# Ride-on forging manipulator with ring tongs

## Who needs it
Ring-rolling forges carry glowing rings from furnace to press and ring mill. They want one driver to fetch, place and turn each ring from a seat. Each line buys one machine, and the forge's own fitters maintain it.
- Six machines a year.
- Middle price: uptime and simple repair matter more than first cost.

## Handling
- Rated load 1,000 kg at the ring's centre, proved at 125 %.
- Usual ring: 915 mm outside, 760 inside, 95 high, 150 kg. Others go down to 600 mm outside.
- Ring's centre at least 1.7 m ahead of the vehicle's front with the tongs level.
- Tongs stay level at any axis height from 1,050 to 1,400 mm, and tip 25° up and 15° down.
- Endless turning about the tongs' axis at 30 rpm.
- A closing die may push the ring down 40 mm.

## Driving
- 50 m/min laden on a level floor, with steps of 40 mm under one wheel.
- Turns round in one sweep inside a 7.5 m circle, ring included.
- At most 2.0 m wide, 3.0 m high with the tongs down, and 7 t unladen.
- Running into the press at full speed, laden, must break nothing.

## Surroundings and safety
- Falling scale and radiant heat.
- 400 V three-phase from the hall's overhead spring reel, by a 21 mm cable; 22 kW drive power.
- After a power failure or emergency stop the ring stays gripped and raised, and the wheels brake.
- Gaps that could trap the driver's arm: 120 mm or more (ISO 13854).

## Maker
A small heavy-fabrication shop. There is no money for press tools or dies, and its lathe is too short for a shaft a metre long.

---

## What one tonne at arm's length does
One tonne held 1.7 m ahead of the vehicle already makes 9.81 × 1.7 = 17 kN m of overhang. The collision is the other hard case. At 7 t plus load and 50 m/min, the machine carries 0.5 × 8,000 × 0.83² = 2.8 kJ. Stopped within 5 mm, that would mean more than 500 kN, so the tongs need a sprung stroke.

## Turning inside 7.5 m
The overhang loads the front wheels, so these are fixed. The rear wheels, 1,720 mm behind, steer and drive. A car-type rear axle with 45° of lock turns about a point 1,720 mm beside the centre line. Its tail corner then sweeps a radius of √(2.34² + 3.00²) = 3.8 m, a 7.6 m circle, which is too wide. Two driven wheels on a turntable that swings 90° each way let the machine turn about the middle of its front axle. The farthest point is then the cable arm, at 3.33 m.

The rear wheels stand 900 mm apart on an axle that rocks 3° each way, so they follow a 47 mm step. Each has a 400 cm³ hydraulic motor giving about 560 N m. Together they pull 2 × 560 / 0.2675 = 4.2 kN, 6 % of the laden weight. The tyres are solid because of the hot scale.

At its worst reach, 2.48 m ahead of the front axle, the load takes 1.44 t off the rear wheels. A steel slab of 1,760 × 460 × 100 mm, 636 kg, puts 0.96 t back. Tank, power unit, turntable and the rear of the frame must balance the rest and the tongs' own weight.

## Lifting without tipping the ring
A single pivoted boom would be simplest. Raising a ring 2.39 m out by 350 mm would tip it about 8°, so it loses. Two 1,090 mm arms and two equal top bars form a parallelogram that keeps the tongs parallel to a cradle. A 32° swing moves the axis from 950 to 1,550 mm. The cradle itself tilts on the front uprights.

Peel and tong head are estimated at 1,745 kg. With the load they need 26.9 kN × 1.09 m = 29 kN m at the arms, plus the arms' own weight. Two 100/45 cylinders on 300 mm cranks give 125 kN × 0.287 m = 36 kN m at 100 bar and their shortest lever.

For tilt, the load asks 9.81 × 2.53 = 25 kN m. Two 90/45 cylinders pull 95 kN at no less than 0.55 m, or 52 kN m. The remaining 27 kN m carries the dead weight as long as its centre lies within 1.6 m of the pivot, which it does: that limit is 1.0 m ahead of the arm pins, and gear case and housing sit behind them.

A 1 L gas accumulator on each lift cylinder lets a die push the tongs down. Sinking 50 mm moves 13.8 mm × 6,264 mm² = 86 cm³ of oil, which raises 90 bar to about 103.

## A shaft that turns and gives way
The tongs sit on a hollow shaft, 140 mm outside and 75 inside, in heat-treated 42CrMo4. At the front bush the load bends it with 18.3 kN m, or 73 MPa; the tong head adds to that. The lathe cannot take this 1,036 mm shaft, so it is sawn from hollow bar and ground. Its seats differ by less than 1 mm in diameter, and the tong flange is shrunk on.

A 315 cm³ motor drives it through 17, 52 and 68 teeth, four to one. Without the idler the motor would stand 212.5 mm above the shaft, where the spring bracket is. The drive gives about 1.7 kN m. The load presses the front bush with 48 kN, whose friction takes 48 × 0.1 × 0.08 = 0.4 kN m. The rest turns the rated load 130 mm off the axis, less what the tong head's weight costs.

The shaft slides 50 mm each way against two friction ring springs. They start at 20 kN and end at 160 kN, so they take 90 kN × 50 mm = 4.5 kJ. The machine, at an assumed 6.1 t, laden and at its own 60 m/min, has 3.6 kJ and stops in 44 mm.

## Gripping from the cool end
A cylinder beside the jaws would need no long rod, but it would sit about 0.6 m from the glowing ring. The gripping cylinder therefore turns with the shaft's tail, more than 2 m away, and pulls a draw rod through the bore. No hose goes past the tong neck.

Its 226 kN works two pairs of toggle links and 220 mm lever tails. Each jaw presses with 113 × 220 / 870 = 28.6 kN. At a friction of 0.35 the pair holds 20 kN, twice the rated load. The 130 × 50 mm blades bend most where their levers end: 28.6 kN × 495 mm gives 261 MPa, or 313 at the relief valve's 120 bar. What they still bear when hot has to be worked out before release. They are bolted on, because heat and wear will use them up first.

## Plate, bar and a few castings
Six machines a year pay for no dies. Frame, cradle, arms and gear case are mostly S355 plate, laser- or flame-cut and welded, and most of their pivots are bored after welding. This asks for flat parts and accessible seams. Pins are turned 42CrMo4 in bronze bushes. Sand casting needs only patterns, so it serves the bearing block, neck, fork and gear-case covers, whose hollow or curved shapes would take many welds.

## Power, hoses and the driver
A 22 kW motor drives a 90 L/min pump at 120 bar, which is 18 kW of oil power. Pump, motors, cylinders, valves, slewing ring and switchgear are bought. The supply cable is anchored on a swinging arm at 2.57 m, above the 2.36 m canopy, and slip rings take it down the mast. A centre swivel feeds the wheel motors, so their eight hoses turn with the axle. Hoses to the tongs' housing hang in loops.

## Building and servicing it
The frame comes first, then wheels and turntable, then cradle and arms. The cross shaft is drilled for its dowels in place, so it takes up the weldments' real width. Shaft, gears and tongs are assembled on a bench and pinned in as one unit; deck equipment follows. Each front mudguard comes off with four bolts for a wheel change. The toggle pins can be greased only with the jaws wide open.

## Check against the brief
**Handling.** Rated load: met by calculation for lift, tilt and grip. The 125 % proof, including stability, is to be tested, once the load left on the rear wheels, which also limits their braking, is worked out. The front tyres carry 25 kN or more each, which their supplier must confirm. Rings: met; the jaws close to about 500 mm and their tips open to 1,200. Reach: met, 1.87 m with the tongs level and the shaft pushed fully back. Level height: met, 950 to 1,550 mm. Tilt: met, 28.5° up and 16.5° down; tipped fully down at the lowest lift, the usual ring clears the floor only when it lies nearly flat. Turning: met, 35 rpm. Die movement: the stroke is met by calculation, 50 mm. But at 103 bar, 17 above the rated load's, ring and die together weigh on the tongs like 1.6 t; whether the machine then tips must be calculated before release.

**Driving.** Speed: met by calculation, 60 m/min. Steps: missed for a sharp edge. The rear axle follows 47 mm, but a front wheel that carries 25 kN or more needs at least 25 × 0.62 = 15 kN to climb 40 mm, and the drive pulls 4.2 kN. Question to the buyer, to be settled before release: can 600 mm ramps be laid at such steps? There the wheel needs about 25 × 40 / 600 = 1.7 kN on top of the rolling drag. Turning circle: met, 6.7 m. Width: met, 1.79 m with the cable arm outboard. Height: met, 2.62 m. Mass: to be weighed; 6.1 t is assumed from a like machine. Collision: the springs have the stroke, but they pass on 143 kN. Pivots, lift and tilt cylinders, cradle and frame must be calculated for that before release, then tested.

**Supply and safety.** 400 V and 22 kW: met. Falling scale: a steel roof covers the driver. Radiant heat: not shown; the cab is open above the dash, so before release the radiation at his seat must be worked out and, if too strong, screened. On a stop, holding and check valves keep the ring up and gripped, and spring brakes close on the rear wheels. The front brakes lose their stored pressure, so the laden stopping distance is to be tested. So are the time for which trapped oil holds the grip, and the life of the tongs' seals and bushes in heat and scale. Lasting grip after a stop: missed. Leaks and a cooling, shrinking ring slacken trapped oil, so before release the grip cylinder needs a small accumulator behind its check valves, built into its barrel: one on the outside would strike the stay that keeps the hose union from turning. Its volume has to be worked out, and so has the room for it: the barrel's wall is 15 mm thick and its end 20, and a longer barrel would come nearer the firewall. Arm gaps: missed. The tongs' housing should clear the steering wheel by an estimated 136 mm, but the cradle passes the cab screens at 37 mm, where it could trap an arm laid over a screen. On the tank's side a fixed wire mesh with 10 mm openings therefore closes the cab from the screen up to the canopy, at some cost in view. Beside the driver's step the cab is still open, so there he must keep his arm inside. Care is not enough: before release that side needs such a mesh too, as a gate that stops the pump when opened, or he could not get in. Hinges that let it swing clear of the cradle, its latch, and its switch in the safety relay's circuit have to be worked out.

**Cost.** Not costed, so the middle price stays open until the parts are priced; volume suits six a year.

**Weak spot to cure.** The uprights' web welds reach an estimated 218 MPa and need inspection. A crack there could drop the load, so before release webs and welds must grow until a fatigue calculation passes them. The model still has the weak webs and welds, and it lacks the grip cylinder's accumulator and the gate.

**Weak spots still open.** The plain jaws do not centre a ring; the buyer must say whether they should, which would take V-shaped pads. After a blow, spring friction may leave the shaft some millimetres off centre until it is turned.

design.py (build123d, millimetres) builds the pieces and their assembly, and ends with product, the parts list, where each made piece names the folder of its shop programs. Its other words: bodies: what moves as one, the first standing still; joins: how the copies of a body hold; joints: a tree, each at 0 in the pose drawn; stops: copies that meet at the end of a range; loops: pins that close a linkage; couples: gears, screws, belts and cables; followers: pushed along until they touch; rolls: how it runs on the floor; springs: their two ends; cables: drawn only; order: each copy with the way it comes from, and how far; show: about six seconds of the product at work; along: threaded on before the wire is fixed; yearly: how many are made in a year; spec: the ratings, loads, sizes and flows of such a product; drives: what moves each axis; tools: tool points with their payload. Part 1 of 6:

FILE: design.py
"""Mobile forging manipulator with ring tongs.

A rider drives it on two fixed front wheels and a turntable with two driven wheels. A cradle tilts on the front
uprights; a parallelogram on the cradle lifts the peel; the peel's hollow shaft turns the tongs and gives way to
blows against two springs; a draw rod in the shaft shuts the jaws. x runs across, -y forward.
"""

import functools
import math
from bisect import bisect
from itertools import accumulate

from build123d import *


TILT, TILT_UP, TILT_DOWN = 6, 28.5, 16.5
ROLL = 38
ARM_DROOP, ARM_SWING = 18, 32  # the swing lifts 600
GRIP_SHUT, GRIP_OPEN = 55, 45  # strokes of the draw rod
RECOIL = 50
STEER = 90

# Fits and threads
PLAY = 0.08  # off a spigot
RUNNING, LARGE_RUNNING = 0.15, 0.25  # off a journal, whose bush closes as it is pressed in; over 150 across
PRESS, HEAVY_PRESS = 0.06, 0.09  # on a pin or in a bearing's seat; over 180 across
BUSH_PRESS = {55: 0.06, 72: 0.08, 85: 0.09, 100: 0.09, 105: 0.09}  # by the bush's diameter
BUSH_CLOSING = 0.1  # on the bore of a bush from 100 across, which it loses as it is pressed in
THRUST_SHIM, SHIM_PLAY = 3, 0.5  # the shims are picked from 1 to 6 thick to suit the weldments
WELD_GAP, WELD_FIT, CAST_GAP = 1, 0.1, 6  # off a boss in a cut hole, a bored one and a cored one
BORE_STOCK = 0.4  # left in a boss until it is welded in
GASKET_T, GASKET_GAP = 2, 1.6  # free and squeezed
PITCH = {5: 0.8, 6: 1, 8: 1.25, 10: 1.5, 12: 1.75, 16: 2, 20: 2.5, 36: 2, 48: 3}
CLEAR = {5: 5.5, 6: 6.6, 8: 9, 10: 11, 12: 13.5, 16: 17.5, 20: 22}
CAP_HEAD = {5: (8.5, 4), 6: (10, 5), 8: (13, 6), 10: (16, 8), 12: (18, 10), 16: (24, 14), 20: (30, 17)}  # ISO 4762: head, key
HEX_HEAD = {8: (13, 5.3), 10: (16, 6.4), 12: (18, 7.5), 16: (24, 10), 20: (30, 12.5)}  # ISO 4017: flats, height
NUT_H = {10: 8.4, 16: 14.8, 20: 18}  # ISO 4032
PIN_FLANGE_T, PIN_FLANGE_RIM, PIN_BOLT_RIM = 12, 25, 13
NIPPLE_D, GREASE_WAY = 10, 5  # M10x1
WASHER_T, CENTRE_DEPTH = 10, 5
LOCK_WASHER, NECK_WASHER, PLAIN_WASHER = (21.4, 30.7, 3.4), (17, 25.4, 3.4), (13, 24, 2.5)  # DIN 25201 M20 and M16, ISO 7089 M12
TOOLING_D = 6.6  # holes that hold wide plates on the mill

# Wheels: 21x8-9 solid tyres on 6.00E-9 rims; along a wheel's axis, 0 is the middle of the tread
TYRE_D, TYRE_W, RIM_D, RIM_W = 535, 200, 229, 170
AXLE_Z = TYRE_D / 2
FRONT_WHEEL_X, REAR_WHEEL_X, WHEELBASE = 740, 450, 1720
WHEEL_PILOT, WHEEL_PCD, WHEEL_BOLTS, WHEEL_DISC = 110, 150, 5, (3, 15)
HUB_ENDS, HUB_FLANGE, HUB_FLANGE_D = (-75, 70), (-25, -5), 180
INNER_BEARING, OUTER_BEARING = (50, 90, 21.75, 20, 17), (40, 80, 19.75, 18, 16)  # ISO 355 30210 and 30208
INNER_CONE_Z, OUTER_CUP_Z = -60, 35
STUB_FLANGE, STUB_D, STUB_PILOT, STUB_PCD, STUB_NUT = (-135, -112), 150, 80, 115, 35
STUB_FILLET, CONE_FILLET = 6, 1.5  # at the flange, and under the corner of the 30210's cone
HUB_SEAL, BACKPLATE_T = (60, 90, 10), 8

# Front of the frame
WIDTH_X, SILL_Z = 880, 80
SIDE_X, SIDE_T, SIDE_TOP, SIDE_END = 485, 30, 590, 950
SIDE_WINDOW = (150, 415, 160, 130)
GUARD_R, GUARD_T, GUARD_FRONT, GUARD_REAR = 335, 8, 165, -36
SKIRT_R, SKIRT_T, GUARD_RING_R, GUARD_BOLT_ANGLES = 180, 12, 275, (155, 125, 10, -25)
BEAM_Y, BEAM_H, BEAM_DEPTH, BOX_WALL = -185, 220, 80, 10
BOX = 120  # cross members
BUFFER_X, BUFFER_STEPS, BUFFER_PAD = 405, ((160, 35), (130, 115), (95, 225)), (190, 180, 10)
PIVOT, PIVOT_PIN, UPRIGHT_R = (50, 760), 70, 75
UPRIGHT_X, UPRIGHT_T = (290, 410), 25
UPRIGHT_WEB, WEB_INSET = (290, 660, 40), 7.5  # the webs take the twist from the lift cylinder's foot
UPRIGHT_FOOT = ((-60, 380), (-165, 300))

# Side beams, deck and counterweight
RAIL_X, RAIL_W, WEB_T, FLANGE_T, RAIL_BEND, RAIL_END = 660, 120, 15, 12, 40, 2560
DECK_Z, DECK_T, DECK_X, DECK_Y = 800, 15, 740, (1340, 2980)
RAIL_TOP = [(140, SIDE_TOP), (330, SIDE_TOP), (830, DECK_Z), (RAIL_END, DECK_Z)]
RAIL_BOTTOM = [(295, 430), (500, 430), (960, DECK_Z - BOX), (RAIL_END, DECK_Z - BOX)]
TAIL_WEB_X, DECK_CORNER = 585, (120, 100)
LUG_X, LUG_T, LUG_Y, LUG_TOOLING = 635, 25, (400, 845), [(580, 135), (780, 135), (680, 260)]
BULKHEAD_H, BULKHEAD_T, SPONSON_Y = 270, 20, (130, 560)
CROSS_Y = (DECK_Y[0], 2200)
LEDGE_Y, LEDGE_Z, LEDGE_T, LEDGE_BEND = (1640, 2340), (610, 745), 6, 10
WEIGHT_Y, WEIGHT_T, PACKER_W, PACKER_T = (2360, 2820), 100, 150, 60

# Turntable
SLEW_PLATE_X, SLEW_PLATE_T, HOSE_WAY, SEAT_DEPTH = 380, 30, 240, 3
SLEW_TOOLING, TABLE_TOOLING = [(x, y) for x in (-280, 280) for y in (1500, 2150)], [(x, y) for x in (-140, 140) for y in (-50, 50)]
SLEW_Z = DECK_Z - BOX - SLEW_PLATE_T
SLEW_MODULE, SLEW_TEETH, PINION_TEETH, BACKLASH = 6, 102, 17, 0.4
SLEW_H, SLEW_STEP, SLEW_RACE, SLEW_BALL, SLEW_BORE, SLEW_PCD = 50, 10, 488, 20, 375, (425, 545)
TABLE_D, TABLE_T, TABLE_LUG, STOP_X, STOP_D = 585, 27, (60, 375), 345, 50
TABLE_Z = SLEW_Z + SEAT_DEPTH - SLEW_H - SLEW_STEP - TABLE_T
LEG_X, LEG_T, LEG_W, GUSSET_Y, GUSSET_H, GUSSET_T = 205, 40, 260, 100, 180, 30
ROCK, ROCK_Z, HANGER_W, HANGER_T, HANGER_R = 3, 445, 200, 40, 65
LEG_TOP = ROCK_Z + round((TABLE_Z - ROCK_Z - (LEG_X + LEG_T) * math.sin(math.radians(ROCK))) / math.cos(math.radians(ROCK)), 1)  # the legs stop on the turntable
WHEEL_MOTOR_D, WHEEL_MOTOR_PCD, WHEEL_MOTOR_FLANGE = 150, 210, 20
SAE_PILOT, SAE_BOLTS, SAE_FLANGE = 82.55, [(0, -53.2), (0, 53.2)], 18  # SAE J744 A, two bolts
MOTOR_SHAFT, MOTOR_SHAFT_L, MOTOR_SHOULDER, MOTOR_KEY = 32, 58, 8, (10, 3.3)  # DIN 6885 key 10 x 8
STEER_Y = WHEELBASE + SLEW_MODULE * (SLEW_TEETH + PINION_TEETH) / 2

# Cradle and lift: (rearward, up) from the tilt pivot, with the cradle level
TRUNNION, POST_TOP, ARM_L = (-385, 190), (75, 455), 1090
SHAFT = (TRUNNION[0] + ARM_L * math.cos(math.radians(ARM_DROOP)), TRUNNION[1] + ARM_L * math.sin(math.radians(ARM_DROOP)))
BAR_REAR = (SHAFT[0] + POST_TOP[0], SHAFT[1] + POST_TOP[1])
CRADLE_X, CRADLE_T, CHEEK_X, CHEEK_T = 375, 30, 445, 25
CRADLE_OUTLINE = [(-400, 55, 20), (-75, -50, 60), (0, -105, 80), (95, -60, 70), (115, 135, 60), (645, 370, 80), (780, 460, 80), (830, 1070, 50),
                  (660, 1080, 50), (545, 690, 30), (555, 565, 25), (-183, 488, 30), (-190, 185, 60), (-400, 112, 20)]
CHEEK_OUTLINE = [(560, 420, 70), (740, 430, 60), (880, 455, 60), (950, 365, 25), (1020, 365, 30), (1065, 480, 50), (940, 620, 100),
                 (860, 1060, 50), (650, 1075, 50), (680, 700, 80), (545, 590, 60)]
SPACER_H, SPACER_T, SPACER_AT = 250, 12, ((700, 640), (780, 640))
BOSS_D, BIG_BUSH_D, LINK_PIN, LINK_BUSH_D, EYE_BOSS_D = 130, 85, 60, 72, 100
CROSS_SHAFT_D, SHAFT_BUSH, DOWEL_D, DOWEL_X = 90, (100, 50), 20, 508
DOWEL_HOLE = DOWEL_D - 0.02  # reamed under size
EYE_W, TILT_CYL_X, TILT_FOOT, FOOT_PIN = 60, 575, (680, 135), 50
TILT_CYL = dict(bore=90, rod=45, tube=105, stroke=530, closed=797, foot=FOOT_PIN, eye=CROSS_SHAFT_D)
LIFT_CYL = dict(bore=100, rod=45, tube=120, stroke=170, closed=696, foot=PIVOT_PIN, eye=LINK_PIN)
# Each lift cylinder holds the rated load with 86 bar. Its cushion opens at 90, and the peel sinks 50 before the pressure is 103, short of tipping the machine.
CUSHION_D, CUSHION_STUD = 136, (22, 14)  # 1 L, M22x1.5
ROD_STUD, EYE_NECK = (36, 30), 85  # M36x2
LIFT_CYL_X, CRANK_L, CRANK_LEAN, CRANK_T = 225, 300, 34, 25
CRANK_END = (SHAFT[0] + CRANK_L * math.sin(math.radians(CRANK_LEAN)), SHAFT[1] - CRANK_L * math.cos(math.radians(CRANK_LEAN)))
TORQUE_D, TORQUE_WALL, TORQUE_X, HUB_COLLAR, THRUST_T = 160, 15, 352, 16, 3.5
ARM_X, ARM_T, ARM_EYE_R, ARM_ROOT_R = 302.5, 40, 62, 110
ARM_TOOLING = [(-150, 0), (-400, 150), (-950, 0)]
ARM_CREST = [(150, 60), (230, 220, 25), (400, 255, 100), (590, 265, 30), (640, 50)]
BAR_TOOLING = [(-110, 0), (110 - ARM_L, 0)]
BAR_X, BAR_T, BAR_W, BAR_EYE_R, BAR_BUSH_L, BAR_SHANK = 410, 30, 60, 60, 38, 50

# Peel: (rearward, up) from the trunnion
POST_X, POST_T, POST_R, STRAP_T = (275, 350), 20, 70, 8
POST_TOOLING = [(110, 0), (160, 400), (90, 200)]
WALL_Y, WALL_T, CASE_Z, CASE_X, CASE_SIDE_T = (20, 230), 30, (-145, 555), (215, 131), 12
CASE_L = WALL_Y[1] + WALL_T - WALL_Y[0]
FRONT_WINGS, REAR_WINGS = ((-70, 180), (340, 400)), ((-70, 60), (340, 470))
RIM_T, RIM_OVER, COVER_FLANGE, COVER_WALL, SPOT_FACE, SPOT_D = 15, 36, 17, 10, 2, 25
LID_H, SUMP_H, COVER_BOLT_Y = 108, 45, (-100, -60, -20, 20, 60, 100)
RIB_H, RIB_T, RIB_TOE = 65, 8, 8
SUMP_L, SUMP_BOLT_X, SUMP_BOLT_RIM = 276, (-180, -90, 0, 90, 180), 12
LID_TAPER, SUMP_TAPER, DOME_L, PLUG_D = 7, 20, CASE_L - 24, 16
SIGHT_AT, SIGHT_D, SIGHT_COVER, SIGHT_PCD = (0, 215), 80, (120, 6), 130
MODULE, WHEEL_TEETH, IDLER_TEETH, WHEEL_W, WHEEL_Y = 5, 68, 52, 60, 110
PULLER_PCD, WHEEL_HUB = 270, (210, 100)
IDLER_Z = MODULE * (WHEEL_TEETH + IDLER_TEETH) / 2
PINION_Z = IDLER_Z + MODULE * (IDLER_TEETH + PINION_TEETH) / 2
IDLER_W, IDLER_CAP, IDLER_PCD, IDLER_SEAT = 172, (165, 45), 125, (50, 32)
AXLE_WAY, AXLE_PLUG_T = 12, 8
PINION_JOURNAL, PINION_BUSH, PINION_WAY, PINION_CAP, PINION_PCD = 45, (55, 40), 105, (156, 30), 130
BLOCK_L, BLOCK_X, BLOCK_FOOT, BLOCK_STEP, BLOCK_TOP = 200, 170, -135, 70, 142
BLOCK_WAY, BLOCK_DRAFT = 174, 1.5
TUBE_D, TUBE_BORE, TUBE_Y, JOURNAL_D, JOURNAL_L = 140, 75, (-520, 516), 160, 245
HUB_SEAT, SLEEVE_SEAT, WHEEL_SEAT = 140.4, 140.8, 140.4  # the shaft is too long for the lathe, so its steps are only as high as a wheel can grind
SEAT_LEAD, TUBE_EDGE = 4, 1
HUB_SHRINK, SLEEVE_SHRINK, CONE_PRESS, SLIDING = 0.09, 0.05, 0.02, 0.04
FRONT_BUSH, PEEL_SEAL, SEAL_COVER, SEAL_PILOT, SEAL_PCD = (190, 75), (160, 190, 15), (246, 20), 5, 218
SCRAPER, SCRAPER_NOSE = (160, 190, 12), (200, 13)
KEY = (36, 20, 100, 12)  # DIN 6885: width, height, length, depth in the shaft
HOUSING_D, LINER_D, CARTRIDGE_D, HOUSING_L = 270, 235, 220, 170
WIPER = (CARTRIDGE_D - LARGE_RUNNING, LINER_D, 12)
BRACKET_D, BRACKET_PCD, BRACKET_FLANGE_T, BRACKET_T, BRACKET_CROWN = 345, 308, 25, 40, (70, 235, 60)
PEEL_BEARING, CONE_Y, CARTRIDGE_Y, YOKE_PCD, YOKE_T = (140, 190, 32, 32, 25), (280, 480), (270, 505), 245, 40  # ISO 355 32928
YOKE_SINK = (20, 13)  # for the heads of its screws
# The two friction springs centre the shaft with 20 kN and end the recoil with 160 kN. They take 4.5 kJ and give a third of it back;
# the laden machine has 3.6 kJ at full speed, and stops within 44.
SPRING_AT, SPRING_D, SPRING_BORE, SPRING_GUIDE = (229, 130), 86, 67, 64
RECOIL_ROD, SLEEVE_STEM, SLEEVE_FLANGE, ROD_WASHER, SPRING_EAR_R = 40, 56, 12, (54, 16), 45
BRACKET_Y = WALL_Y[1] + WALL_T + HOUSING_L - BRACKET_T
SPRING_L = BRACKET_Y - WALL_Y[0] - WALL_T - 2 * SLEEVE_FLANGE
STEM_L = RECOIL + 25  # so much of a stem stays in its bore
ROD_NOSE_Y = WALL_Y[0] + WALL_T - STEM_L
ADAPTER_Y, ADAPTER_D, TUBE_PCD, GRIP_PCD, GRIP_FLANGE, GRIP_PILOT, SHIM_T = (548, 568), 270, 108, 240, 20, (170, 4), 2
GRIP_ROD_Y, GRIP_ROD, GRIP_BORE, GRIP_TUBE, GRIP_BELL, GRIP_GLAND, GRIP_PISTON = 500, 60, 180, 210, 40, 30, 40
UNION_Y, STAY_Z, STAY_T, STAY_W = (803, 863), 150, 6, 40

# Tongs: (forward, sideways) from the trunnion
NECK_S, NECK_D, THROAT_D, NECK_BARREL = (255, 600), 350, 260, 130
EYE_HOLE_S, DRAIN_S, DRAIN_D, HOLE_CLOCK = 390, 640, 16, 30
FLANGE_S, FLANGE_D, FLANGE_HUB, NECK_PCD, NECK_SCREWS = (280, 320), 272, 190, 236, 16
END_PLATE_T, END_PLATE_PCD, CORE_D, CORE_S = 25, 166, 198, 566
# Coupling and piston rod are tightened to 2400 Nm, which preloads the threads with 310 kN, more than the 271 kN of the hardest grip.
# Tube and coupling then take over half of each grip, and the threads swing by 32 MPa, 39 at the relief valve.
DRAW_ROD, DRAW_WALL, DRAW_STUD = 70, 10, (48, 55)  # M48x3, and how far it is screwed in
COUPLING_L, THREAD_ROOM, THREAD_RUN_OUT = 120, 6, 12
COUPLING_FLATS, PISTON_FLATS, FLATS_L, FLATS_BACK = 60, 50, 40, 13
SHANK_D, SHANK_S, ROD_BUSH, GUIDE_D, GUIDE_S, GUIDE_FLANGE = 90, 690, (105, 120), 135, (580, 820), (160, 12)
FORK_ROWS = [(600, 130, 130, 2), (680, 137, 130, 2.1), (780, 178, 128, 2.3), (900, 250, 126, 2.6), (1020, 322, 124, 3),
             (1110, 366, 122, 3.2), (1160, 366, 122, 3.2), (1200, 340, 120, 3.2), (1220, 305, 118, 3.2)]  # place, half width, half height, fullness
FORK_SLOT, FORK_GAP, FORK_PAD, FORK_BOSS = 112, 104, (156, 96), (130, 95, 28)
FORK_POCKET = [(790, 125, 30), (985, 125, 30), (1030, 225, 60), (1030, 460), (1300, 460)]
NOSE_D, NOSE_T, NOSE_BOLTS = 255, 35, [(x, y) for x in (-85, 85) for y in (-45, 45)]
JAW_PIVOT, JAW_T, JAW_EYE_R = (1130, 285), 100, 78
TAIL, TAIL_R, TAIL_T, TAIL_STEP = (1115, 65), 55, 66, 150
TOGGLE_L, TOGGLE_T, TOGGLE_R, CROSSHEAD_S, FLATS_S = 190, 20, 50, (880, 982), 877
TOGGLE_PIN, TOGGLE_SEAT, TOGGLE_BUSH_D = 60, 55, 72  # the bushes bear 29 MPa, 34 at the relief valve
NIPPLE_WELL, GUN_WAY = (22, 12), 24  # in a toggle pin's end, and in the fork over it
ROOT_S, ROOT_Y, BLADE_H, CLAMP_PLATE = (1290, 1530), (345, 395, 510), 130, (135, 120, 20)
JAW_BOLTS = [(s, z) for s in (1340, 1415) for z in (-25, 25)]
JAW_WRAP, JAW_TIP_L, NUT_GUARD = (19, 20), 255, (55, 25)
ROOT_TAPER = (85, 45)  # the lever thins toward its end, as its bending does
ROOT_RELIEF = 25  # the lever's seat ends where the blade starts to bend
RING_S, RING_D, RING_BORE, RING_H, RING_EDGE = 2000, 915, 760, 95, 10
RING_RISE, RING_SKEW = 50, 4

# Driver's place
FLOOR_Z = DECK_Z + DECK_T
CAB_X, CONSOLE_T, FIREWALL_T, FOOTWELL_Y = 320, 8, 5, 1005
# The sides screen the driver's legs and body from the cradle plates. Above them a mesh closes the tank's side; the step's side is open, and the plates pass 175 beside the wheel's rim.
CONSOLE_OUTLINE = [(FOOTWELL_Y, FLOOR_Z), (1380, FLOOR_Z), (1380, 1350, 100), (1230, 1600, 200), (1030, 1760, 60), (900, 1705, 60),
                   (585, 1705, 20), (585, 1605, 20), (700, 1485), (858, 1345), (997, 1000)]
FIREWALL_PATH = [(765, 1485), (882, 1350), (1005, 1000), (FOOTWELL_Y + 5, FLOOR_Z)]  # it follows the sweep of the lift
DASH_AT, DASH_LEAN, DASH_H, DASH_T = (855, 1605), 18, 160, 5  # at full lift and tilt the peel stays over 120 from the wheel (ISO 13854)
HAND_WHEEL_D, HAND_WHEEL_HUB, HAND_WHEEL_RISE, ORBITROL_PCD = 400, (30, 60), 65, 82
PANEL_HOLE, PANEL_SPOTS = 22.3, [(-245, -35), (245, 0)]
SHELF, SHELF_AT = 80, (1090, 1540)  # the stop button, 600 from the driver's shoulder
TUBE, TUBE_WALL, CANOPY_Y, CANOPY_Z, ROOF_Y, ROOF_T = 40, 3, (700, 1660), 2315, 900, 3
LEG_RAKE, LEG_FOOT_Z, LEG_BOLT_Z, FOOT_PLATE = 8, 1600, (1630, 1680), (50, 130, 10)
LEG_SLEEVE_D = 18
MESH_T, MESH_GAP, MESH_FOOT = 6, (4, 5), 1320  # the gap, rearward and up, lets the canopy lift off the screens
MESH_TONGUE, MESH_TONGUE_AT = (60, 60, 5), [(760, 1707), (1130, 1684), (1310, 1473)]
FOOT_BOLTS = [(0, -45), (0, 45)]
STAND_W, STAND_H, STAND_T, STAND_AT = 380, 265, 4, ((0, 1430), (540, 1570))  # seat and step; the backrest is 710 behind the wheel, under the roof
STAND_BOLTS = [(x, y) for x in (-140, 140) for y in (-80, 80)]
FOOTWELL_WAY, FOOTWELL_WAY_AT = 90, [(-265, 1110), (265, 1110)]
PEDAL_AT, PEDAL_WAY, PEDAL_BOLTS = (-90, 1140), 100, [(-68, 0), (68, 0)]
PEDAL_PAD, PEDAL_STROKE = (80, 12), 20
LEVERS_AT, LEVER_BOX, LEVER_BOLTS = (1230, 1355), (200, 90, 80), [(x, y) for x in (-75, 75) for y in (-25, 25)]
VALVE_PITCH, VALVE_END, VALVE_ROWS, PORT_D, PORT_Y, TEE_L = 50, 145, (-90, -40), 26, 132, 55
TRAVEL_BLOCK, TRAVEL_Y, SWIVEL_HEAD = (170, 200, 55), 20, 20
TRAVEL_BOLTS, SWIVEL_BOLTS = ([(x, TRAVEL_Y + y) for x in (-across, across) for y in (-80, 80)] for across in (70, 145))
SWIVEL_SPINDLE, SWIVEL_D, SWIVEL_Z, SWIVEL_LUG, SWIVEL_PLAY = 70, 130, (445, 700), (30, 112), 3
SWIVEL_PORTS = [(80, y, z) for z in (515, 470) for y in (-21, 21)]  # to each wheel motor: two for the drive, on the wider bend, its brake, its drain
RELEASE_PORT, SHUTTLE_PORT = (100, 60, 55), (73, 0, 198)  # on the travel block and on the steering motor

# Tank
TANK_X, TANK_Y, TANK_Z, TANK_T, TANK_BEND = (-875, -350), (1410, 2090), (860, 1545), 4, 6
TANK_PLATE_T, TANK_LIP = 5, 15
TANK_MID = (sum(TANK_X) / 2, sum(TANK_Y) / 2)
HATCH, HATCH_WAY, HATCH_FRAME_T, HATCH_T, HATCH_KNOB = 610, 470, 25, 12, (30, 15)
HATCH_RING, HATCH_SEAL, HATCH_GROOVE = (510, 35), (8, 6), (12, 4.8)  # side and corner; width and height
HATCH_BOLTS = [(x, y) for x in (-280, 0, 280) for y in (-280, 0, 280) if x or y]
BEARER_X, BEARER_W, BEARER_L, BEARER_BOLTS = (-700, -400), 60, 780, [(0, -365), (0, 365)]
GAUGE_AT, SUCTION_AT, SUCTION_D = (-400, 1450), (1950, 960), 48
LEAK_AT, LEAK_D, LEAK_BORE, LEAK_HEX, LEAK_ENDS = (SUCTION_AT[0], 1490), 22, 12, (27, 10), (-20, 30)  # ISO 8434-1 bulkhead union 15L, M22x1.5, above the oil
DRAIN_AT, DRAIN_WAY, DRAIN_BOSS = (-215, -200), 30, (50, 10)  # from the middle of the floor, outboard of the side beam
TANK_STUDS = [(-840, 1160), (-615, 1160)]
FILTER_AT, FILLER_AT, FILTER_D, FILLER_D = (120, -150), (0, 150), 90, 40  # from the middle of the lid

# Power unit: IEC frame 180 L, B35
MOTOR_AT, MOTOR_AXIS, MOTOR_FEET = (540, 2290), 180, [(x, y) for x in (-139.5, 139.5) for y in (121, 400)]
MOTOR_FLANGE, MOTOR_PCD, MOTOR_SPIGOT, BELL_L, PUMP_BOLTS = 350, 300, 250, 200, [(-73, 0), (73, 0)]
ROTOR_SHAFT, ROTOR_CORE, PUMP_SHAFT = (48, 110), (180, 140, 420), (22.2, 56)
ROTOR_KEY, PUMP_KEY = (14, 3.8), (6.35, 3)  # width, and depth in the coupling
COUPLING_D, COUPLING_HUB, SPIDER = 95, 50, (46, 26)  # size 42: the spider's bore, and the gap between the hubs
COOLER_AT, COOLER_BOLTS = (20, 2830), [(x, y) for x in (-210, 210) for y in (-45, 45)]
STORE_AT, STORE_BOLTS, STORE_PORTS = (0, 2480), [(-195, 0), (195, 0)], (116, 134, 152)

# Mast and cabinet
MAST_AT, MAST_D, MAST_WALL, MAST_TOP = (-470, 2850), 139.7, 8, 2295
MAST_BASE, MAST_BASE_T, MAST_BOLTS = 240, 20, [(x, y) for x in (-92, 92) for y in (-92, 92)]
COLLAR, COLLAR_PCD, SLIP_RING = (210, 20), 175, (120, 275)
JIB_OUTLINE = [(65, 60, 10), (140, 60, 30), (430, 235, 25), (430, 300, 25), (140, 255, 30), (65, 255, 10)]
JIB_WINDOW, JIB_EYE, JIB_BOLTS, JIB_T = [(150, 115, 12), (345, 240, 6), (150, 215, 12)], (392, 258), [(88, 100), (88, 215)], 10
CABLE_CLAMP, CLAMP_BOLTS, POWER_LEAD = (100, 56, 40), [(x, y) for x in (-20, 20) for y in (-19, 19)], 21
CABINET_X, CABINET_Y, CABINET_Z, CABINET_T, CABINET_LIP = (-877, -600), (2480, 2900), (865, 1330), 2.5, 30
SIDE_BOLTS, LIP_BOLTS = [(x, y) for x in (-194, 194) for y in (-216, -72, 72, 216)], [(x, y) for y in (216, -216) for x in (-65, 65)]
DOOR_BOLTS, DOOR_GASKET, DOOR_GAP = SIDE_BOLTS + LIP_BOLTS, 4, 2.8  # free and squeezed
MOUNT_AT = [(x, y) for x in (-715, -655) for y in (2530, 2850)]
GLAND_AT, GLAND_D = [(-735, z) for z in (930, 1010, 1090, 1170)], 32
TRAY_W, TRAY_H, TRAY_DEPTH, TRAY_T, TRAY_BEND, HANDLE_D, HANDLE_SHAFT = 360, 420, 35, 5, 6, 64, 10
DECK_EARTH, CABINET_EARTH, DOOR_EARTH = (-560, 2420), (-800, 2700), (-60, -150)
SWITCHGEAR = {"Isolator": ((70, 90, 85), [(-135, 130)]), "Fuse holder": ((80, 90, 75), [(-45, 130)]), "Circuit breaker": ((36, 90, 70), [(22, 130)]),
              "Power supply": ((55, 90, 110), [(75, 130)]), "Safety relay": ((45, 90, 110), [(135, 130)]),
              "Contactor": ((55, 90, 120), [(-75, 0), (-15, 0), (45, 0)]), "Overload relay": ((55, 90, 100), [(-75, -130)]),
              "Terminal block": ((190, 60, 50), [(70, -130)])}  # size and places on the tray


# Sketches and features

UP = (0, 0, 1)
THROUGH = 2000
ON_BASE = (Align.CENTER, Align.CENTER, Align.MIN)


def polar(r, angle, centre=(0, 0)):
    return centre[0] + r * math.cos(math.radians(angle)), centre[1] + r * math.sin(math.radians(angle))


def shifted(spots, by):
    return [(x + by[0], y + by[1]) for x, y in spots]


def bolt_circle(d, count, start=0, centre=(0, 0)):
    return [polar(d / 2, start + 360 * k / count, centre) for k in range(count)]


def pin_bolts(d, centre=(0, 0)):
    return bolt_circle(d + 2 * PIN_BOLT_RIM, 3, 0, centre)


def anticlockwise(corners):
    area = sum(a[0] * b[1] - a[1] * b[0] for a, b in zip(corners, [*corners[1:], corners[0]]))
    return list(corners) if area > 0 else list(corners)[::-1]


def outline(corners):
    """A sketch through corners (x, y), or (x, y, radius) where they are rounded."""
    with BuildSketch() as sketch:
        Polygon(*[c[:2] for c in anticlockwise(corners)], align=None)
        for x, y, r in (c for c in corners if len(c) == 3):
            fillet(sketch.vertices().sort_by_distance((x, y, 0))[0], r)
    return sketch.sketch


def mirrored(half):
    """The corners of an outline that is symmetric about x = 0."""
    return [*half, *[(-c[0], *c[1:]) for c in half[::-1]]]


def link(a, ra, b, rb):
    """A sketch of two eyes and their common tangents."""
    way = math.degrees(math.atan2(b[1] - a[1], b[0] - a[0]))
    spread = math.degrees(math.acos((ra - rb) / math.dist(a, b)))
    with BuildSketch() as sketch:
        with BuildLine():
            ThreePointArc(polar(ra, way + spread, a), polar(ra, way + 180, a), polar(ra, way - spread, a))
            Line(polar(ra, way - spread, a), polar(rb, way - spread, b))
            ThreePointArc(polar(rb, way - spread, b), polar(rb, way, b), polar(rb, way + spread, b))
            Line(polar(rb, way + spread, b), polar(ra, way + spread, a))
        make_face()
    return sketch.sketch


def half_section(steps):
    """The sketch that a round piece is revolved from: corners (diameter, z), or (diameter, z, chamfer)."""
    with BuildSketch(Plane.XZ) as sketch:
        Polygon(*anticlockwise([(c[0] / 2, c[1]) for c in steps]), align=None)
        for d, z, size in (c for c in steps if len(c) == 3):
            chamfer(sketch.vertices().sort_by_distance((d / 2, z, 0))[0], size)
    return sketch.sketch


def folded(path, t, r):
    """The section of a sheet that lies to the left of path, with inside radius r."""
    ways = [math.degrees(math.atan2(b[1] - a[1], b[0] - a[0])) for a, b in zip(path, path[1:])]
    face, back = [path[0]], [polar(t, ways[0] + 90, path[0])]
    for corner, before, after in zip(path[1:], ways, ways[1:]):
        turn = (after - before + 180) % 360 - 180
        face.append((*corner, r + t * (turn > 0)))
        back.append((*polar(t / math.cos(math.radians(turn / 2)), before + turn / 2 + 90, corner), r + t * (turn < 0)))
    return outline([*face, path[-1], polar(t, ways[-1] + 90, path[-1]), *back[::-1]])


def box_section(w, h, wall):
    with BuildSketch() as sketch:
        RectangleRounded(w, h, 2 * wall)
        RectangleRounded(w - 2 * wall, h - 2 * wall, wall, mode=Mode.SUBTRACT)
    return sketch.sketch


def gear(module, teeth):
    """A spur gear's outline, 20 degree involute, with a tooth on +x."""
    pitch = module * teeth / 2
    base, tip, root = pitch * math.cos(math.radians(20)), pitch + module, pitch - 1.25 * module
    involute = lambda r: math.degrees(math.tan(a := math.acos(min(base / r, 1))) - a)
    half = lambda r: 90 / teeth - math.degrees(BACKLASH / 2 / pitch) + involute(pitch) - involute(r)
    start, blend = max(base, root), 0.52 * module * (base > root + module / 2)
    radii = [start + (tip - start) * f for f in (0, 0.1, 0.3, 0.6, 1)]
    step, foot, heel = 360 / teeth, math.sqrt(root * (root + 2 * blend)), half(root) + math.degrees(math.asin(blend / (root + blend)))
    with BuildLine() as tooth:
        for side in (-1, 1):
            Spline([polar(r, side * half(r)) for r in radii])
            if start > root:
                Line(polar(foot, side * half(root)), polar(start, side * half(root)))
            if blend:
                TangentArc(polar(foot, side * half(root)), polar(root, side * heel), tangent=polar(-1, side * half(root)))
        ThreePointArc(polar(tip, -half(tip)), polar(tip, 0), polar(tip, half(tip)))
        ThreePointArc(polar(root, heel), polar(root, step / 2), polar(root, step - heel))
    return Face(Wire([edge.rotate(Axis.Z, k * step) for k in range(teeth) for edge in tooth.edges()]))


def holes(d, spots, plane=Plane.XY, depth=None):
    """Holes through, or so deep under the plane."""
    with Locations(*[plane.location * Pos(*spot) for spot in spots]):
        if depth:
            Cylinder(d / 2, depth, align=(Align.CENTER, Align.CENTER, Align.MAX), mode=Mode.SUBTRACT)
        else:
            Hole(d / 2, THROUGH)


def tapped(d, spots, plane, depth):
    """Blind tapped holes, drilled three pitches deeper."""
    holes(d, spots, plane, depth)
    holes(tap_drill(d), spots, plane, depth + 3 * PITCH[d])


def centre_hole(plane):
    """For the tailstock, 60 degrees."""
    with Locations(plane.location * Pos(0, 0, -CENTRE_DEPTH)):
        Cone(0, CENTRE_DEPTH * math.tan(math.radians(30)), CENTRE_DEPTH, align=ON_BASE, mode=Mode.SUBTRACT)


def tap_drill(d):
    return math.floor((d - PITCH[d]) * 10 + 0.51) / 10 if d != 12 else 10.2


def top(z):
    return Plane.XY.offset(z)


def underside(z):
    return Plane((0, 0, z), (1, 0, 0), (0, 0, -1))


def rod(d, z0, z1, at=(0, 0), mode=Mode.ADD):
    with Locations((*at, z0)):
        Cylinder(d / 2, z1 - z0, align=ON_BASE, mode=mode)


def block(size, at, edge=0, mode=Mode.ADD):
    """A box that stands on at, with its upright edges rounded."""
    with BuildSketch(Plane.XY.offset(at[2])) as sketch:
        with Locations(at[:2]):
            RectangleRounded(*size[:2], edge) if edge else Rectangle(*size[:2])
    extrude(sketch.sketch, size[2], mode=mode)


def keyway(bore, w, depth, z0, z1):
    block((bore / 2 + depth, w, z1 - z0), ((bore / 2 + depth) / 2, 0, z0), mode=Mode.SUBTRACT)


def sunk_key(d, w, depth, z, length):
    """The key that comes in a bought shaft, for a keyway so wide and deep."""
    block((2 * depth, w - 0.02, length), (d / 2 - 0.3, 0, z))


def ports(spots, way, d=26, length=24):
    """Hose nipples that stand out along way."""
    with Locations(*[Plane(spot, z_dir=way).location for spot in spots]):
        Cylinder(d / 2, 2 * length)


def full_section(x, half_w, half_h, n):
    """A superellipse across X, whose halves lean in from the parting."""
    edges, lean = [], half_h * math.tan(math.radians(3)) * min(n - 2, 1)
    turns = [k * math.pi / 400 for k in range(401)]
    rise = [abs(math.sin(t)) ** (2 / n) if 0 < k < 400 else 0 for k, t in enumerate(turns)]
    for high in (half_h, -half_h):
        fine = [Vector(x, (half_w - lean * r) * math.copysign(abs(math.cos(t)) ** (2 / n), math.cos(t)), high * r) for t, r in zip(turns, rise)]
        run = [0, *accumulate((b - a).length for a, b in zip(fine, fine[1:]))]
        spots = [(bisect(run, s := run[-1] * k / 12) - 1, s) for k in range(1, 12)]
        points = [fine[0], *(fine[i] + (fine[i + 1] - fine[i]) * ((s - run[i]) / (run[i + 1] - run[i])) for i, s in spots), fine[-1]]
        ways = [Vector(0, -lean, way * high).normalized() * (run[-1] / 12) for way in (1, -1)]
        edges.append(Edge.make_spline(points, ways, parameters=list(range(13)), scale=False))
    return Face(Wire(edges))


def eased(rows, count=20):
    """Rows at even steps, on curves that pass through the given ones and never overshoot them."""
    steps = [math.dist(a[:3], b[:3]) for a, b in zip(rows, rows[1:])]
    rates = [[(v - u) / h for u, v in zip(a, b)] for a, b, h in zip(rows, rows[1:], steps)]
    slopes = [rates[0], *([2 * p * q / (p + q) if p * q > 0 else 0 for p, q in zip(a, b)] for a, b in zip(rates, rates[1:])), rates[-1]]
    out = []
    for i in range(count):
        s, k = i * sum(steps) / (count - 1), 0
        while k < len(steps) - 1 and s > steps[k]:
            s, k = s - steps[k], k + 1
        t, h = s / steps[k], steps[k]
        out.append([(1 + 2 * t) * (1 - t) ** 2 * a + t * (1 - t) ** 2 * h * p + t * t * (3 - 2 * t) * b + t * t * (t - 1) * h * q
                    for a, b, p, q in zip(rows[k], rows[k + 1], slopes[k], slopes[k + 1])])
    return out


# Shapes that several pieces share

def plain_plate(w, h, t, corner=0):
    with BuildPart() as plate:
        block((w, h, t), (0, 0, 0), corner)
    return plate.part


def box_tube(w, h, wall, length):
    with BuildPart() as tube:
        extrude(box_section(w, h, wall), length)
    return tube.part


def round_bar(d, length):
    with BuildPart() as bar:
        rod(d, 0, length)
    return bar.part


def sleeve(bore, d, length, edge=1):
    with BuildPart() as ring:
        revolve(half_section([(bore, 0, edge), (d, 0, edge), (d, length, edge), (bore, length, edge)]), Axis.Z)
    return ring.part


def plain_bush(bore, d, length, edge=1):
    # Grease grooves are not drawn
    return sleeve(bore, d + BUSH_PRESS[d], length, edge)


def flanged_bush(bore, d, length):
    seat = d + BUSH_PRESS[d]
    with BuildPart() as bush:
        revolve(half_section([(bore, -length, 1), (seat, -length, 1), (seat, 0), (d + 25, 0), (d + 25, THRUST_T), (bore, THRUST_T, 1)]), Axis.Z)
    return bush.part


def thrust_shim(pin):
    with BuildPart() as shim:
        rod(pin + 40, 0, THRUST_SHIM)
        holes(pin + 0.5, [(0, 0)])
    return shim.part


def nipple_hole(at, plane, depth):
    holes(NIPPLE_D, [at], plane, 10)
    holes(NIPPLE_D - 1, [at], plane, depth)


def grease_way(at, plane, depth):
    nipple_hole(at, plane, 14)
    holes(GREASE_WAY, [at], plane, depth)


def flanged_pin(d, length, grease):
    """A pin whose flange is screwed to its cheek; grease reaches the bush so far under the flange."""
    rim = d + 2 * PIN_FLANGE_RIM
    with BuildPart() as pin:
        revolve(half_section([(0, -length), (d - RUNNING, -length, 2), (d - RUNNING, 0), (rim, 0), (rim, PIN_FLANGE_T, 2), (0, PIN_FLANGE_T)]), Axis.Z)
        holes(CLEAR[10], pin_bolts(d))
        nipple_hole((0, 0), top(PIN_FLANGE_T), PIN_FLANGE_T + grease + 6)
        holes(GREASE_WAY, [(0, -grease)], Plane.XZ.offset(d / 2), d / 2)
    return pin.part


def long_pin(d, length, grease):
    with BuildPart() as pin:
        add(flanged_pin(d, length, grease))
        centre_hole(underside(-length))
    return pin.part


# Frame

GUARD_BOLTS = [polar((GUARD_RING_R + GUARD_R - GUARD_T) / 2, angle) for angle in GUARD_BOLT_ANGLES]


def make_side_plate():
    nose = polar(GUARD_R, GUARD_FRONT, (0, AXLE_Z))
    end_r = (SIDE_TOP - SILL_Z) / 2
    crest = math.degrees(math.asin((SIDE_TOP - AXLE_Z) / GUARD_R))
    with BuildPart() as plate:
        with BuildSketch():
            with BuildLine():
                Polyline(nose, (BEAM_Y, nose[1]), (BEAM_Y, SILL_Z), (SIDE_END - end_r, SILL_Z))
                ThreePointArc((SIDE_END - end_r, SILL_Z), (SIDE_END, SILL_Z + end_r), (SIDE_END - end_r, SIDE_TOP))
                Line((SIDE_END - end_r, SIDE_TOP), polar(GUARD_R, crest, (0, AXLE_Z)))
                ThreePointArc(polar(GUARD_R, crest, (0, AXLE_Z)), (0, AXLE_Z + GUARD_R), nose)
            make_face()
            with Locations(SIDE_WINDOW[:2]):
                RectangleRounded(*SIDE_WINDOW[2:], 45, mode=Mode.SUBTRACT)
        extrude(amount=SIDE_T)
        holes(FOOT_PIN, [TILT_FOOT])
        holes(10, pin_bolts(FOOT_PIN, TILT_FOOT))
        holes(CLEAR[12], shifted(GUARD_BOLTS, (0, AXLE_Z)))
    return plate.part


def make_front_beam():
    return box_tube(BEAM_DEPTH, BEAM_H, BOX_WALL, 2 * SIDE_X)


def make_axle_tube():
    return box_tube(BOX, BOX, BOX_WALL, 2 * SIDE_X)


def make_cross_member():
    return box_tube(BOX, BOX, BOX_WALL, 2 * RAIL_X)


def make_buffer_pad():
    with BuildPart() as pad:
        block(BUFFER_PAD, (0, 0, 0), 8)
    return pad.part


def make_buffer():
    ((d0, z0), (d1, z1), (d2, z2)), foot = BUFFER_STEPS, BUFFER_PAD[2]
    with BuildPart() as buffer:
        revolve(half_section([(0, foot), (d0, foot), (d0, z0, 4), (d1, z0), (d1, z1, 5), (d2, z1), (d2, z2, 6), (0, z2)]), Axis.Z)
    return buffer.part


def make_upright_cheek():
    front, rear, back = PIVOT[0] - UPRIGHT_R, PIVOT[0] + UPRIGHT_R, BEAM_Y + BEAM_DEPTH
    with BuildPart() as cheek:
        with BuildSketch():
            add(outline([(back, SILL_Z), (rear, SILL_Z), (rear, PIVOT[1]), (front, PIVOT[1]), (front, 450, 100), UPRIGHT_FOOT[0], UPRIGHT_FOOT[1], (back, SILL_Z + BEAM_H)]))
            with Locations(PIVOT):
                Circle(UPRIGHT_R)
        extrude(amount=UPRIGHT_T)
        holes(PIVOT_PIN, [PIVOT])
        holes(10, pin_bolts(PIVOT_PIN, PIVOT))
    return cheek.part


UPRIGHT_GAP = UPRIGHT_X[1] - UPRIGHT_X[0] - UPRIGHT_T
UPRIGHT_MID = UPRIGHT_X[0] + UPRIGHT_T + UPRIGHT_GAP / 2


def make_upright_web():
    z0, z1, t = UPRIGHT_WEB
    with BuildPart() as web:
        with BuildSketch():
            Rectangle(UPRIGHT_GAP, z1 - z0)
            with Locations((0, -55), (0, 125)):
                RectangleRounded(55, 65, 10, mode=Mode.SUBTRACT)
        extrude(amount=t)
    return web.part


def make_upright_foot():
    return plain_plate(UPRIGHT_GAP, 100, FLANGE_T)


def guard_sector(inner, outer):
    with BuildSketch() as sketch:
        with BuildLine():
            for r in (inner, outer):
                CenterArc((0, 0), r, GUARD_REAR, GUARD_FRONT - GUARD_REAR)
            for end in (GUARD_REAR, GUARD_FRONT):
                Line(polar(inner, end), polar(outer, end))
        make_face()
    return sketch.sketch


def make_mudguard():
    with BuildPart() as guard:
        extrude(guard_sector(GUARD_R - GUARD_T, GUARD_R), WIDTH_X - SIDE_X - SIDE_T, dir=UP)
    return guard.part


def make_guard_ring():
    """Screwed to the side plate, so that the guard comes off for a wheel change."""
    with BuildPart() as ring:
        extrude(guard_sector(GUARD_RING_R, GUARD_R - GUARD_T), WEB_T, dir=UP)
        holes(12, GUARD_BOLTS)
    return ring.part


def make_guard_skirt():
    r = GUARD_R - GUARD_T
    front, rear = polar(r, GUARD_FRONT)[1], polar(r, GUARD_REAR)[1]
    with BuildPart() as skirt:
        with BuildSketch():
            Circle(r)
            Circle(SKIRT_R, mode=Mode.SUBTRACT)
            add(outline([(-GUARD_R, front), (0, front), (160, 0), (130, rear), (GUARD_R, rear), (GUARD_R, -GUARD_R), (-GUARD_R, -GUARD_R)]), mode=Mode.SUBTRACT)
        extrude(amount=SKIRT_T)
    return skirt.part


def make_cylinder_lug():
    y0, y1 = LUG_Y
    with BuildPart() as lug:
        extrude(outline([(y0, SILL_Z), (y1, SILL_Z, 50), (y1, 740, 30), (720, 700), (SPONSON_Y[1], SIDE_TOP - FLANGE_T), (y0, SIDE_TOP - FLANGE_T)]), LUG_T)
        holes(FOOT_PIN, [TILT_FOOT])
        holes(TOOLING_D, LUG_TOOLING)
    return lug.part


def make_bulkhead():
    return plain_plate(LUG_X - SIDE_X - SIDE_T, BULKHEAD_H, BULKHEAD_T)


def make_sponson_top():
    return plain_plate(RAIL_X - SIDE_X - SIDE_T, SPONSON_Y[1] - SPONSON_Y[0], FLANGE_T)


def make_rail_web():
    small, large = RAIL_BEND, RAIL_BEND + FLANGE_T
    with BuildPart() as web:
        with BuildSketch():
            add(outline([(RAIL_TOP[0][0], RAIL_BOTTOM[0][1]), (*RAIL_BOTTOM[1], large), (*RAIL_BOTTOM[2], small), RAIL_BOTTOM[3],
                         RAIL_TOP[3], (*RAIL_TOP[2], large), (*RAIL_TOP[1], small), RAIL_TOP[0]]))
            with Locations((0, AXLE_Z)):
                Circle(GUARD_R + 1, mode=Mode.SUBTRACT)
        extrude(amount=WEB_T)
    return web.part


def make_rail_top():
    with BuildPart() as flange:
        extrude(folded(RAIL_TOP[::-1], FLANGE_T, RAIL_BEND), RAIL_W - 2 * WEB_T)
    return flange.part


def make_rail_bottom():
    with BuildPart() as flange:
        extrude(folded(RAIL_BOTTOM, FLANGE_T, RAIL_BEND), RAIL_W - 2 * WEB_T)
    return flange.part


def make_rail_end():
    return plain_plate(RAIL_W, BOX, FLANGE_T)


TAIL_WEB_Y = (CROSS_Y[1] + BOX, DECK_Y[1])


def make_tail_web():
    return plain_plate(TAIL_WEB_Y[1] - TAIL_WEB_Y[0], BOX, WEB_T)


def make_tail_plate():
    return plain_plate(2 * (DECK_X - DECK_CORNER[0]), BOX + DECK_T, WEB_T, 8)


CANOPY_FEET = [(side * (CAB_X - TUBE / 2), CANOPY_Y[1] - TUBE / 2) for side in (-1, 1)]
TANK_BOLTS = [p for x in BEARER_X for p in shifted(BEARER_BOLTS, (x, TANK_MID[1]))]
DECK_TAPS = {10: [*(p for at in CANOPY_FEET for p in shifted(FOOT_BOLTS, at)), *shifted(PEDAL_BOLTS, PEDAL_AT), *shifted(SWIVEL_BOLTS, (0, WHEELBASE)),
                  *MOUNT_AT, *shifted(COOLER_BOLTS, COOLER_AT), *shifted(STORE_BOLTS, STORE_AT)],
             12: [*shifted(MOTOR_FEET, MOTOR_AT), *TANK_BOLTS, *shifted(MAST_BOLTS, MAST_AT)]}


def make_deck():
    with BuildPart() as deck:
        with BuildSketch():
            add(outline(mirrored([(CAB_X + CONSOLE_T, FOOTWELL_Y), (CAB_X + CONSOLE_T, DECK_Y[0], 10), (DECK_X, DECK_Y[0], 20),
                                  (DECK_X, DECK_Y[1] - DECK_CORNER[1], 20), (DECK_X - DECK_CORNER[0], DECK_Y[1])])))
            with Locations((0, (WHEELBASE + STEER_Y) / 2 + 15)):
                RectangleRounded(HOSE_WAY, STEER_Y - WHEELBASE + 170, 50, mode=Mode.SUBTRACT)  # hoses and steering motor
        extrude(amount=DECK_T)
        holes(FOOTWELL_WAY, FOOTWELL_WAY_AT)
        holes(PEDAL_WAY, [PEDAL_AT])
        for d, spots in DECK_TAPS.items():
            holes(d, spots)
    return deck.part


SLEW_SEAT, TABLE_PILOT = (SLEW_BORE - PLAY, SLEW_RACE + 4), SLEW_RACE - PLAY


def make_slew_plate():
    y0, y1 = CROSS_Y[0] + 30, CROSS_Y[1] + BOX - 30
    with BuildPart() as plate:
        block((2 * SLEW_PLATE_X, y1 - y0, SLEW_PLATE_T), (0, (y0 + y1) / 2, 0), 30)
        holes(HOSE_WAY, [(0, WHEELBASE)])
        holes(16, bolt_circle(SLEW_PCD[0], 12, 15, (0, WHEELBASE)))
        with BuildSketch():  # the bearing's seat, round a pilot for its bore
            with Locations((0, WHEELBASE)):
                Circle(SLEW_SEAT[1] / 2)
                Circle(SLEW_SEAT[0] / 2, mode=Mode.SUBTRACT)
        extrude(amount=SEAT_DEPTH, mode=Mode.SUBTRACT)
        holes(SAE_PILOT, [(0, STEER_Y)])
        holes(TOOLING_D, SLEW_TOOLING)
        holes(12, [(y, STEER_Y) for _, y in SAE_BOLTS])
    return plate.part


LEDGE_PATH = [(0, LEDGE_Z[0]), (0, LEDGE_Z[1]), (RAIL_X + RAIL_W - WIDTH_X, LEDGE_Z[1])]


def make_ledge():
    with BuildPart() as ledge:
        extrude(folded(LEDGE_PATH, LEDGE_T, LEDGE_BEND), LEDGE_Y[1] - LEDGE_Y[0])
    return ledge.part

def make_ledge_end():
    with BuildPart() as end:
        extrude(outline([LEDGE_PATH[0], (*LEDGE_PATH[1], LEDGE_BEND + LEDGE_T), LEDGE_PATH[2], (LEDGE_PATH[2][0], LEDGE_Z[0])]), LEDGE_T)
    return end.part


def make_counterweight():
    return plain_plate(2 * WIDTH_X, WEIGHT_Y[1] - WEIGHT_Y[0], WEIGHT_T, 30)


def make_weight_packer():
    return plain_plate(PACKER_W, WEIGHT_Y[1] - WEIGHT_Y[0] - 40, PACKER_T, 15)


# Front wheels

def make_axle_boss():
    z0, z1 = SIDE_X + SIDE_T - FRONT_WHEEL_X, STUB_FLANGE[0]
    with BuildPart() as boss:
        revolve(half_section([(STUB_PILOT, z0), (STUB_D, z0), (STUB_D, z1, 1), (STUB_PILOT, z1, 1)]), Axis.Z)
        tapped(12, bolt_circle(STUB_PCD, 6), top(z1), 28)
    return boss.part


def make_stub_axle():
    z0, z1 = STUB_FLANGE
    seal, inner, outer = HUB_SEAL[0], INNER_BEARING[0] - 0.02, OUTER_BEARING[0] - 0.02
    end = OUTER_CUP_Z + OUTER_BEARING[2]
    with BuildPart() as axle:
        revolve(half_section([(0, z0 - 10), (STUB_PILOT - PLAY, z0 - 10, 1), (STUB_PILOT - PLAY, z0), (STUB_D, z0, 1), (STUB_D, z1, 1), (seal, z1), (seal, INNER_CONE_Z, 1),
                              (inner, INNER_CONE_Z), (inner, INNER_CONE_Z + 24), (outer, OUTER_CUP_Z - 10), (outer, end - 5, 0.5), (STUB_NUT, end - 5), (STUB_NUT, end + 12, 1), (0, end + 12)]), Axis.Z)
        for d, z, radius in ((seal, z1, STUB_FILLET), (inner, INNER_CONE_Z, CONE_FILLET)):
            fillet(axle.edges().filter_by(GeomType.CIRCLE).sort_by_distance((d / 2, 0, z))[0], radius)
        holes(CLEAR[12], bolt_circle(STUB_PCD, 6))
        centre_hole(top(end + 12))
    return axle.part


def make_wheel_hub():
    (z0, z1), (f0, f1) = HUB_ENDS, HUB_FLANGE
    inner, outer, seat = INNER_BEARING[1] - PRESS, OUTER_BEARING[1] - PRESS, INNER_CONE_Z + INNER_BEARING[2]
    with BuildPart() as hub:
        revolve(half_section([(inner, z0, 1), (120, z0, 2), (120, f0), (HUB_FLANGE_D, f0, 1), (HUB_FLANGE_D, f1, 1), (WHEEL_PILOT - 0.2, f1), (WHEEL_PILOT - 0.2, z1, 2),
                              (outer, z1, 1), (outer, OUTER_CUP_Z), (72, OUTER_CUP_Z), (72, seat), (inner, seat)]), Axis.Z)
        holes(16, bolt_circle(WHEEL_PCD, WHEEL_BOLTS))
    return hub.part


def make_hub_cap():
    d = OUTER_BEARING[1]
    with BuildPart() as cap:
        revolve(half_section([(68, -10), (d, -10, 1), (d, 0), (90, 0), (90, 12, 4), (0, 12), (0, 6), (68, 6)]), Axis.Z)
    return cap.part


def make_tyre():
    with BuildPart() as tyre:
        revolve(Plane.XZ * outline([(RIM_D / 2, -RIM_W / 2), (RIM_D / 2 + 25, -RIM_W / 2), (RIM_D / 2 + 60, -TYRE_W / 2, 40), (AXLE_Z, -TYRE_W / 2, 25),
                                    (AXLE_Z, TYRE_W / 2, 25), (RIM_D / 2 + 60, TYRE_W / 2, 40), (RIM_D / 2 + 25, RIM_W / 2), (RIM_D / 2, RIM_W / 2)]), Axis.Z)
    return tyre.part


def make_wheel_rim():
    w, bore, lip = RIM_W / 2, RIM_D - 20, RIM_D + 45
    with BuildPart() as rim:
        revolve(half_section([(bore, -w - 8, 4), (lip, -w - 8, 3), (lip, -w), (RIM_D, -w), (RIM_D, w), (lip, w), (lip, w + 8, 3), (bore, w + 8, 4),
                              (bore, WHEEL_DISC[1]), (WHEEL_PILOT, WHEEL_DISC[1]), (WHEEL_PILOT, WHEEL_DISC[0]), (bore, WHEEL_DISC[0])]), Axis.Z)
        holes(CLEAR[16], bolt_circle(WHEEL_PCD, WHEEL_BOLTS))
    return rim.part


def make_brake_backplate():
    z = STUB_FLANGE[1]
    with BuildPart() as brake:
        revolve(half_section([(HUB_SEAL[0] + 1, z, STUB_FILLET), (200, z), (200, z + BACKPLATE_T), (183, z + BACKPLATE_T), (183, -40), (150, -40), (150, z + BACKPLATE_T), (HUB_SEAL[0] + 1, z + BACKPLATE_T)]), Axis.Z)
        holes(CLEAR[12], bolt_circle(STUB_PCD, 6))
        ports([(88, 0, z - 6)], UP, 14, 8)
    return brake.part


def make_brake_drum():
    with BuildPart() as drum:
        revolve(half_section([(184, -102), (200, -102), (200, WHEEL_DISC[0], 3), (WHEEL_PILOT, WHEEL_DISC[0]), (WHEEL_PILOT, HUB_FLANGE[1]), (184, HUB_FLANGE[1])]), Axis.Z)
        holes(CLEAR[16], bolt_circle(WHEEL_PCD, WHEEL_BOLTS))
    return drum.part


def raceway(bearing, z):
    """The diameter of a taper bearing's outer raceway, z from the cup's back."""
    bore, d = bearing[:2]
    return d - 0.42 * (d - bore) + 2 * z * math.tan(math.radians(14))


def make_bearing_cup(bearing):
    _, d, _, _, width = bearing
    with BuildPart() as cup:
        revolve(half_section([(raceway(bearing, 0), 0), (d, 0, 1), (d, width), (raceway(bearing, width), width)]), Axis.Z)
    return cup.part


def make_bearing_cone(bearing, corner=1):
    bore, d, total, width, cup = bearing
    rib = bore + 0.4 * (d - bore)
    with BuildPart() as cone:
        revolve(half_section([(bore, total - width), (rib - 8, total - width), (rib - 8, 3), (raceway(bearing, 3) - 0.06, 3), (raceway(bearing, cup) - 0.06, cup),
                              (rib, cup + 1), (rib, total), (bore, total, corner)]), Axis.Z)
    return cone.part


def make_shaft_seal(size):
    bore, d, width = size
    with BuildPart() as seal:
        revolve(half_section([(bore, 0), (d, 0, 0.5), (d, width), (d - 4, width), (d - 4, 3), (bore + 6, 3), (bore + 6, width - 2), (bore, width - 2)]), Axis.Z)
    return seal.part


def make_axle_nut():
    with BuildPart() as nut:
        revolve(half_section([(STUB_NUT, 0), (52, 0, 2), (52, 8), (STUB_NUT, 8)]), Axis.Z)
        with PolarLocations(26, 4):
            Box(4, 5, 20, mode=Mode.SUBTRACT)
    return nut.part
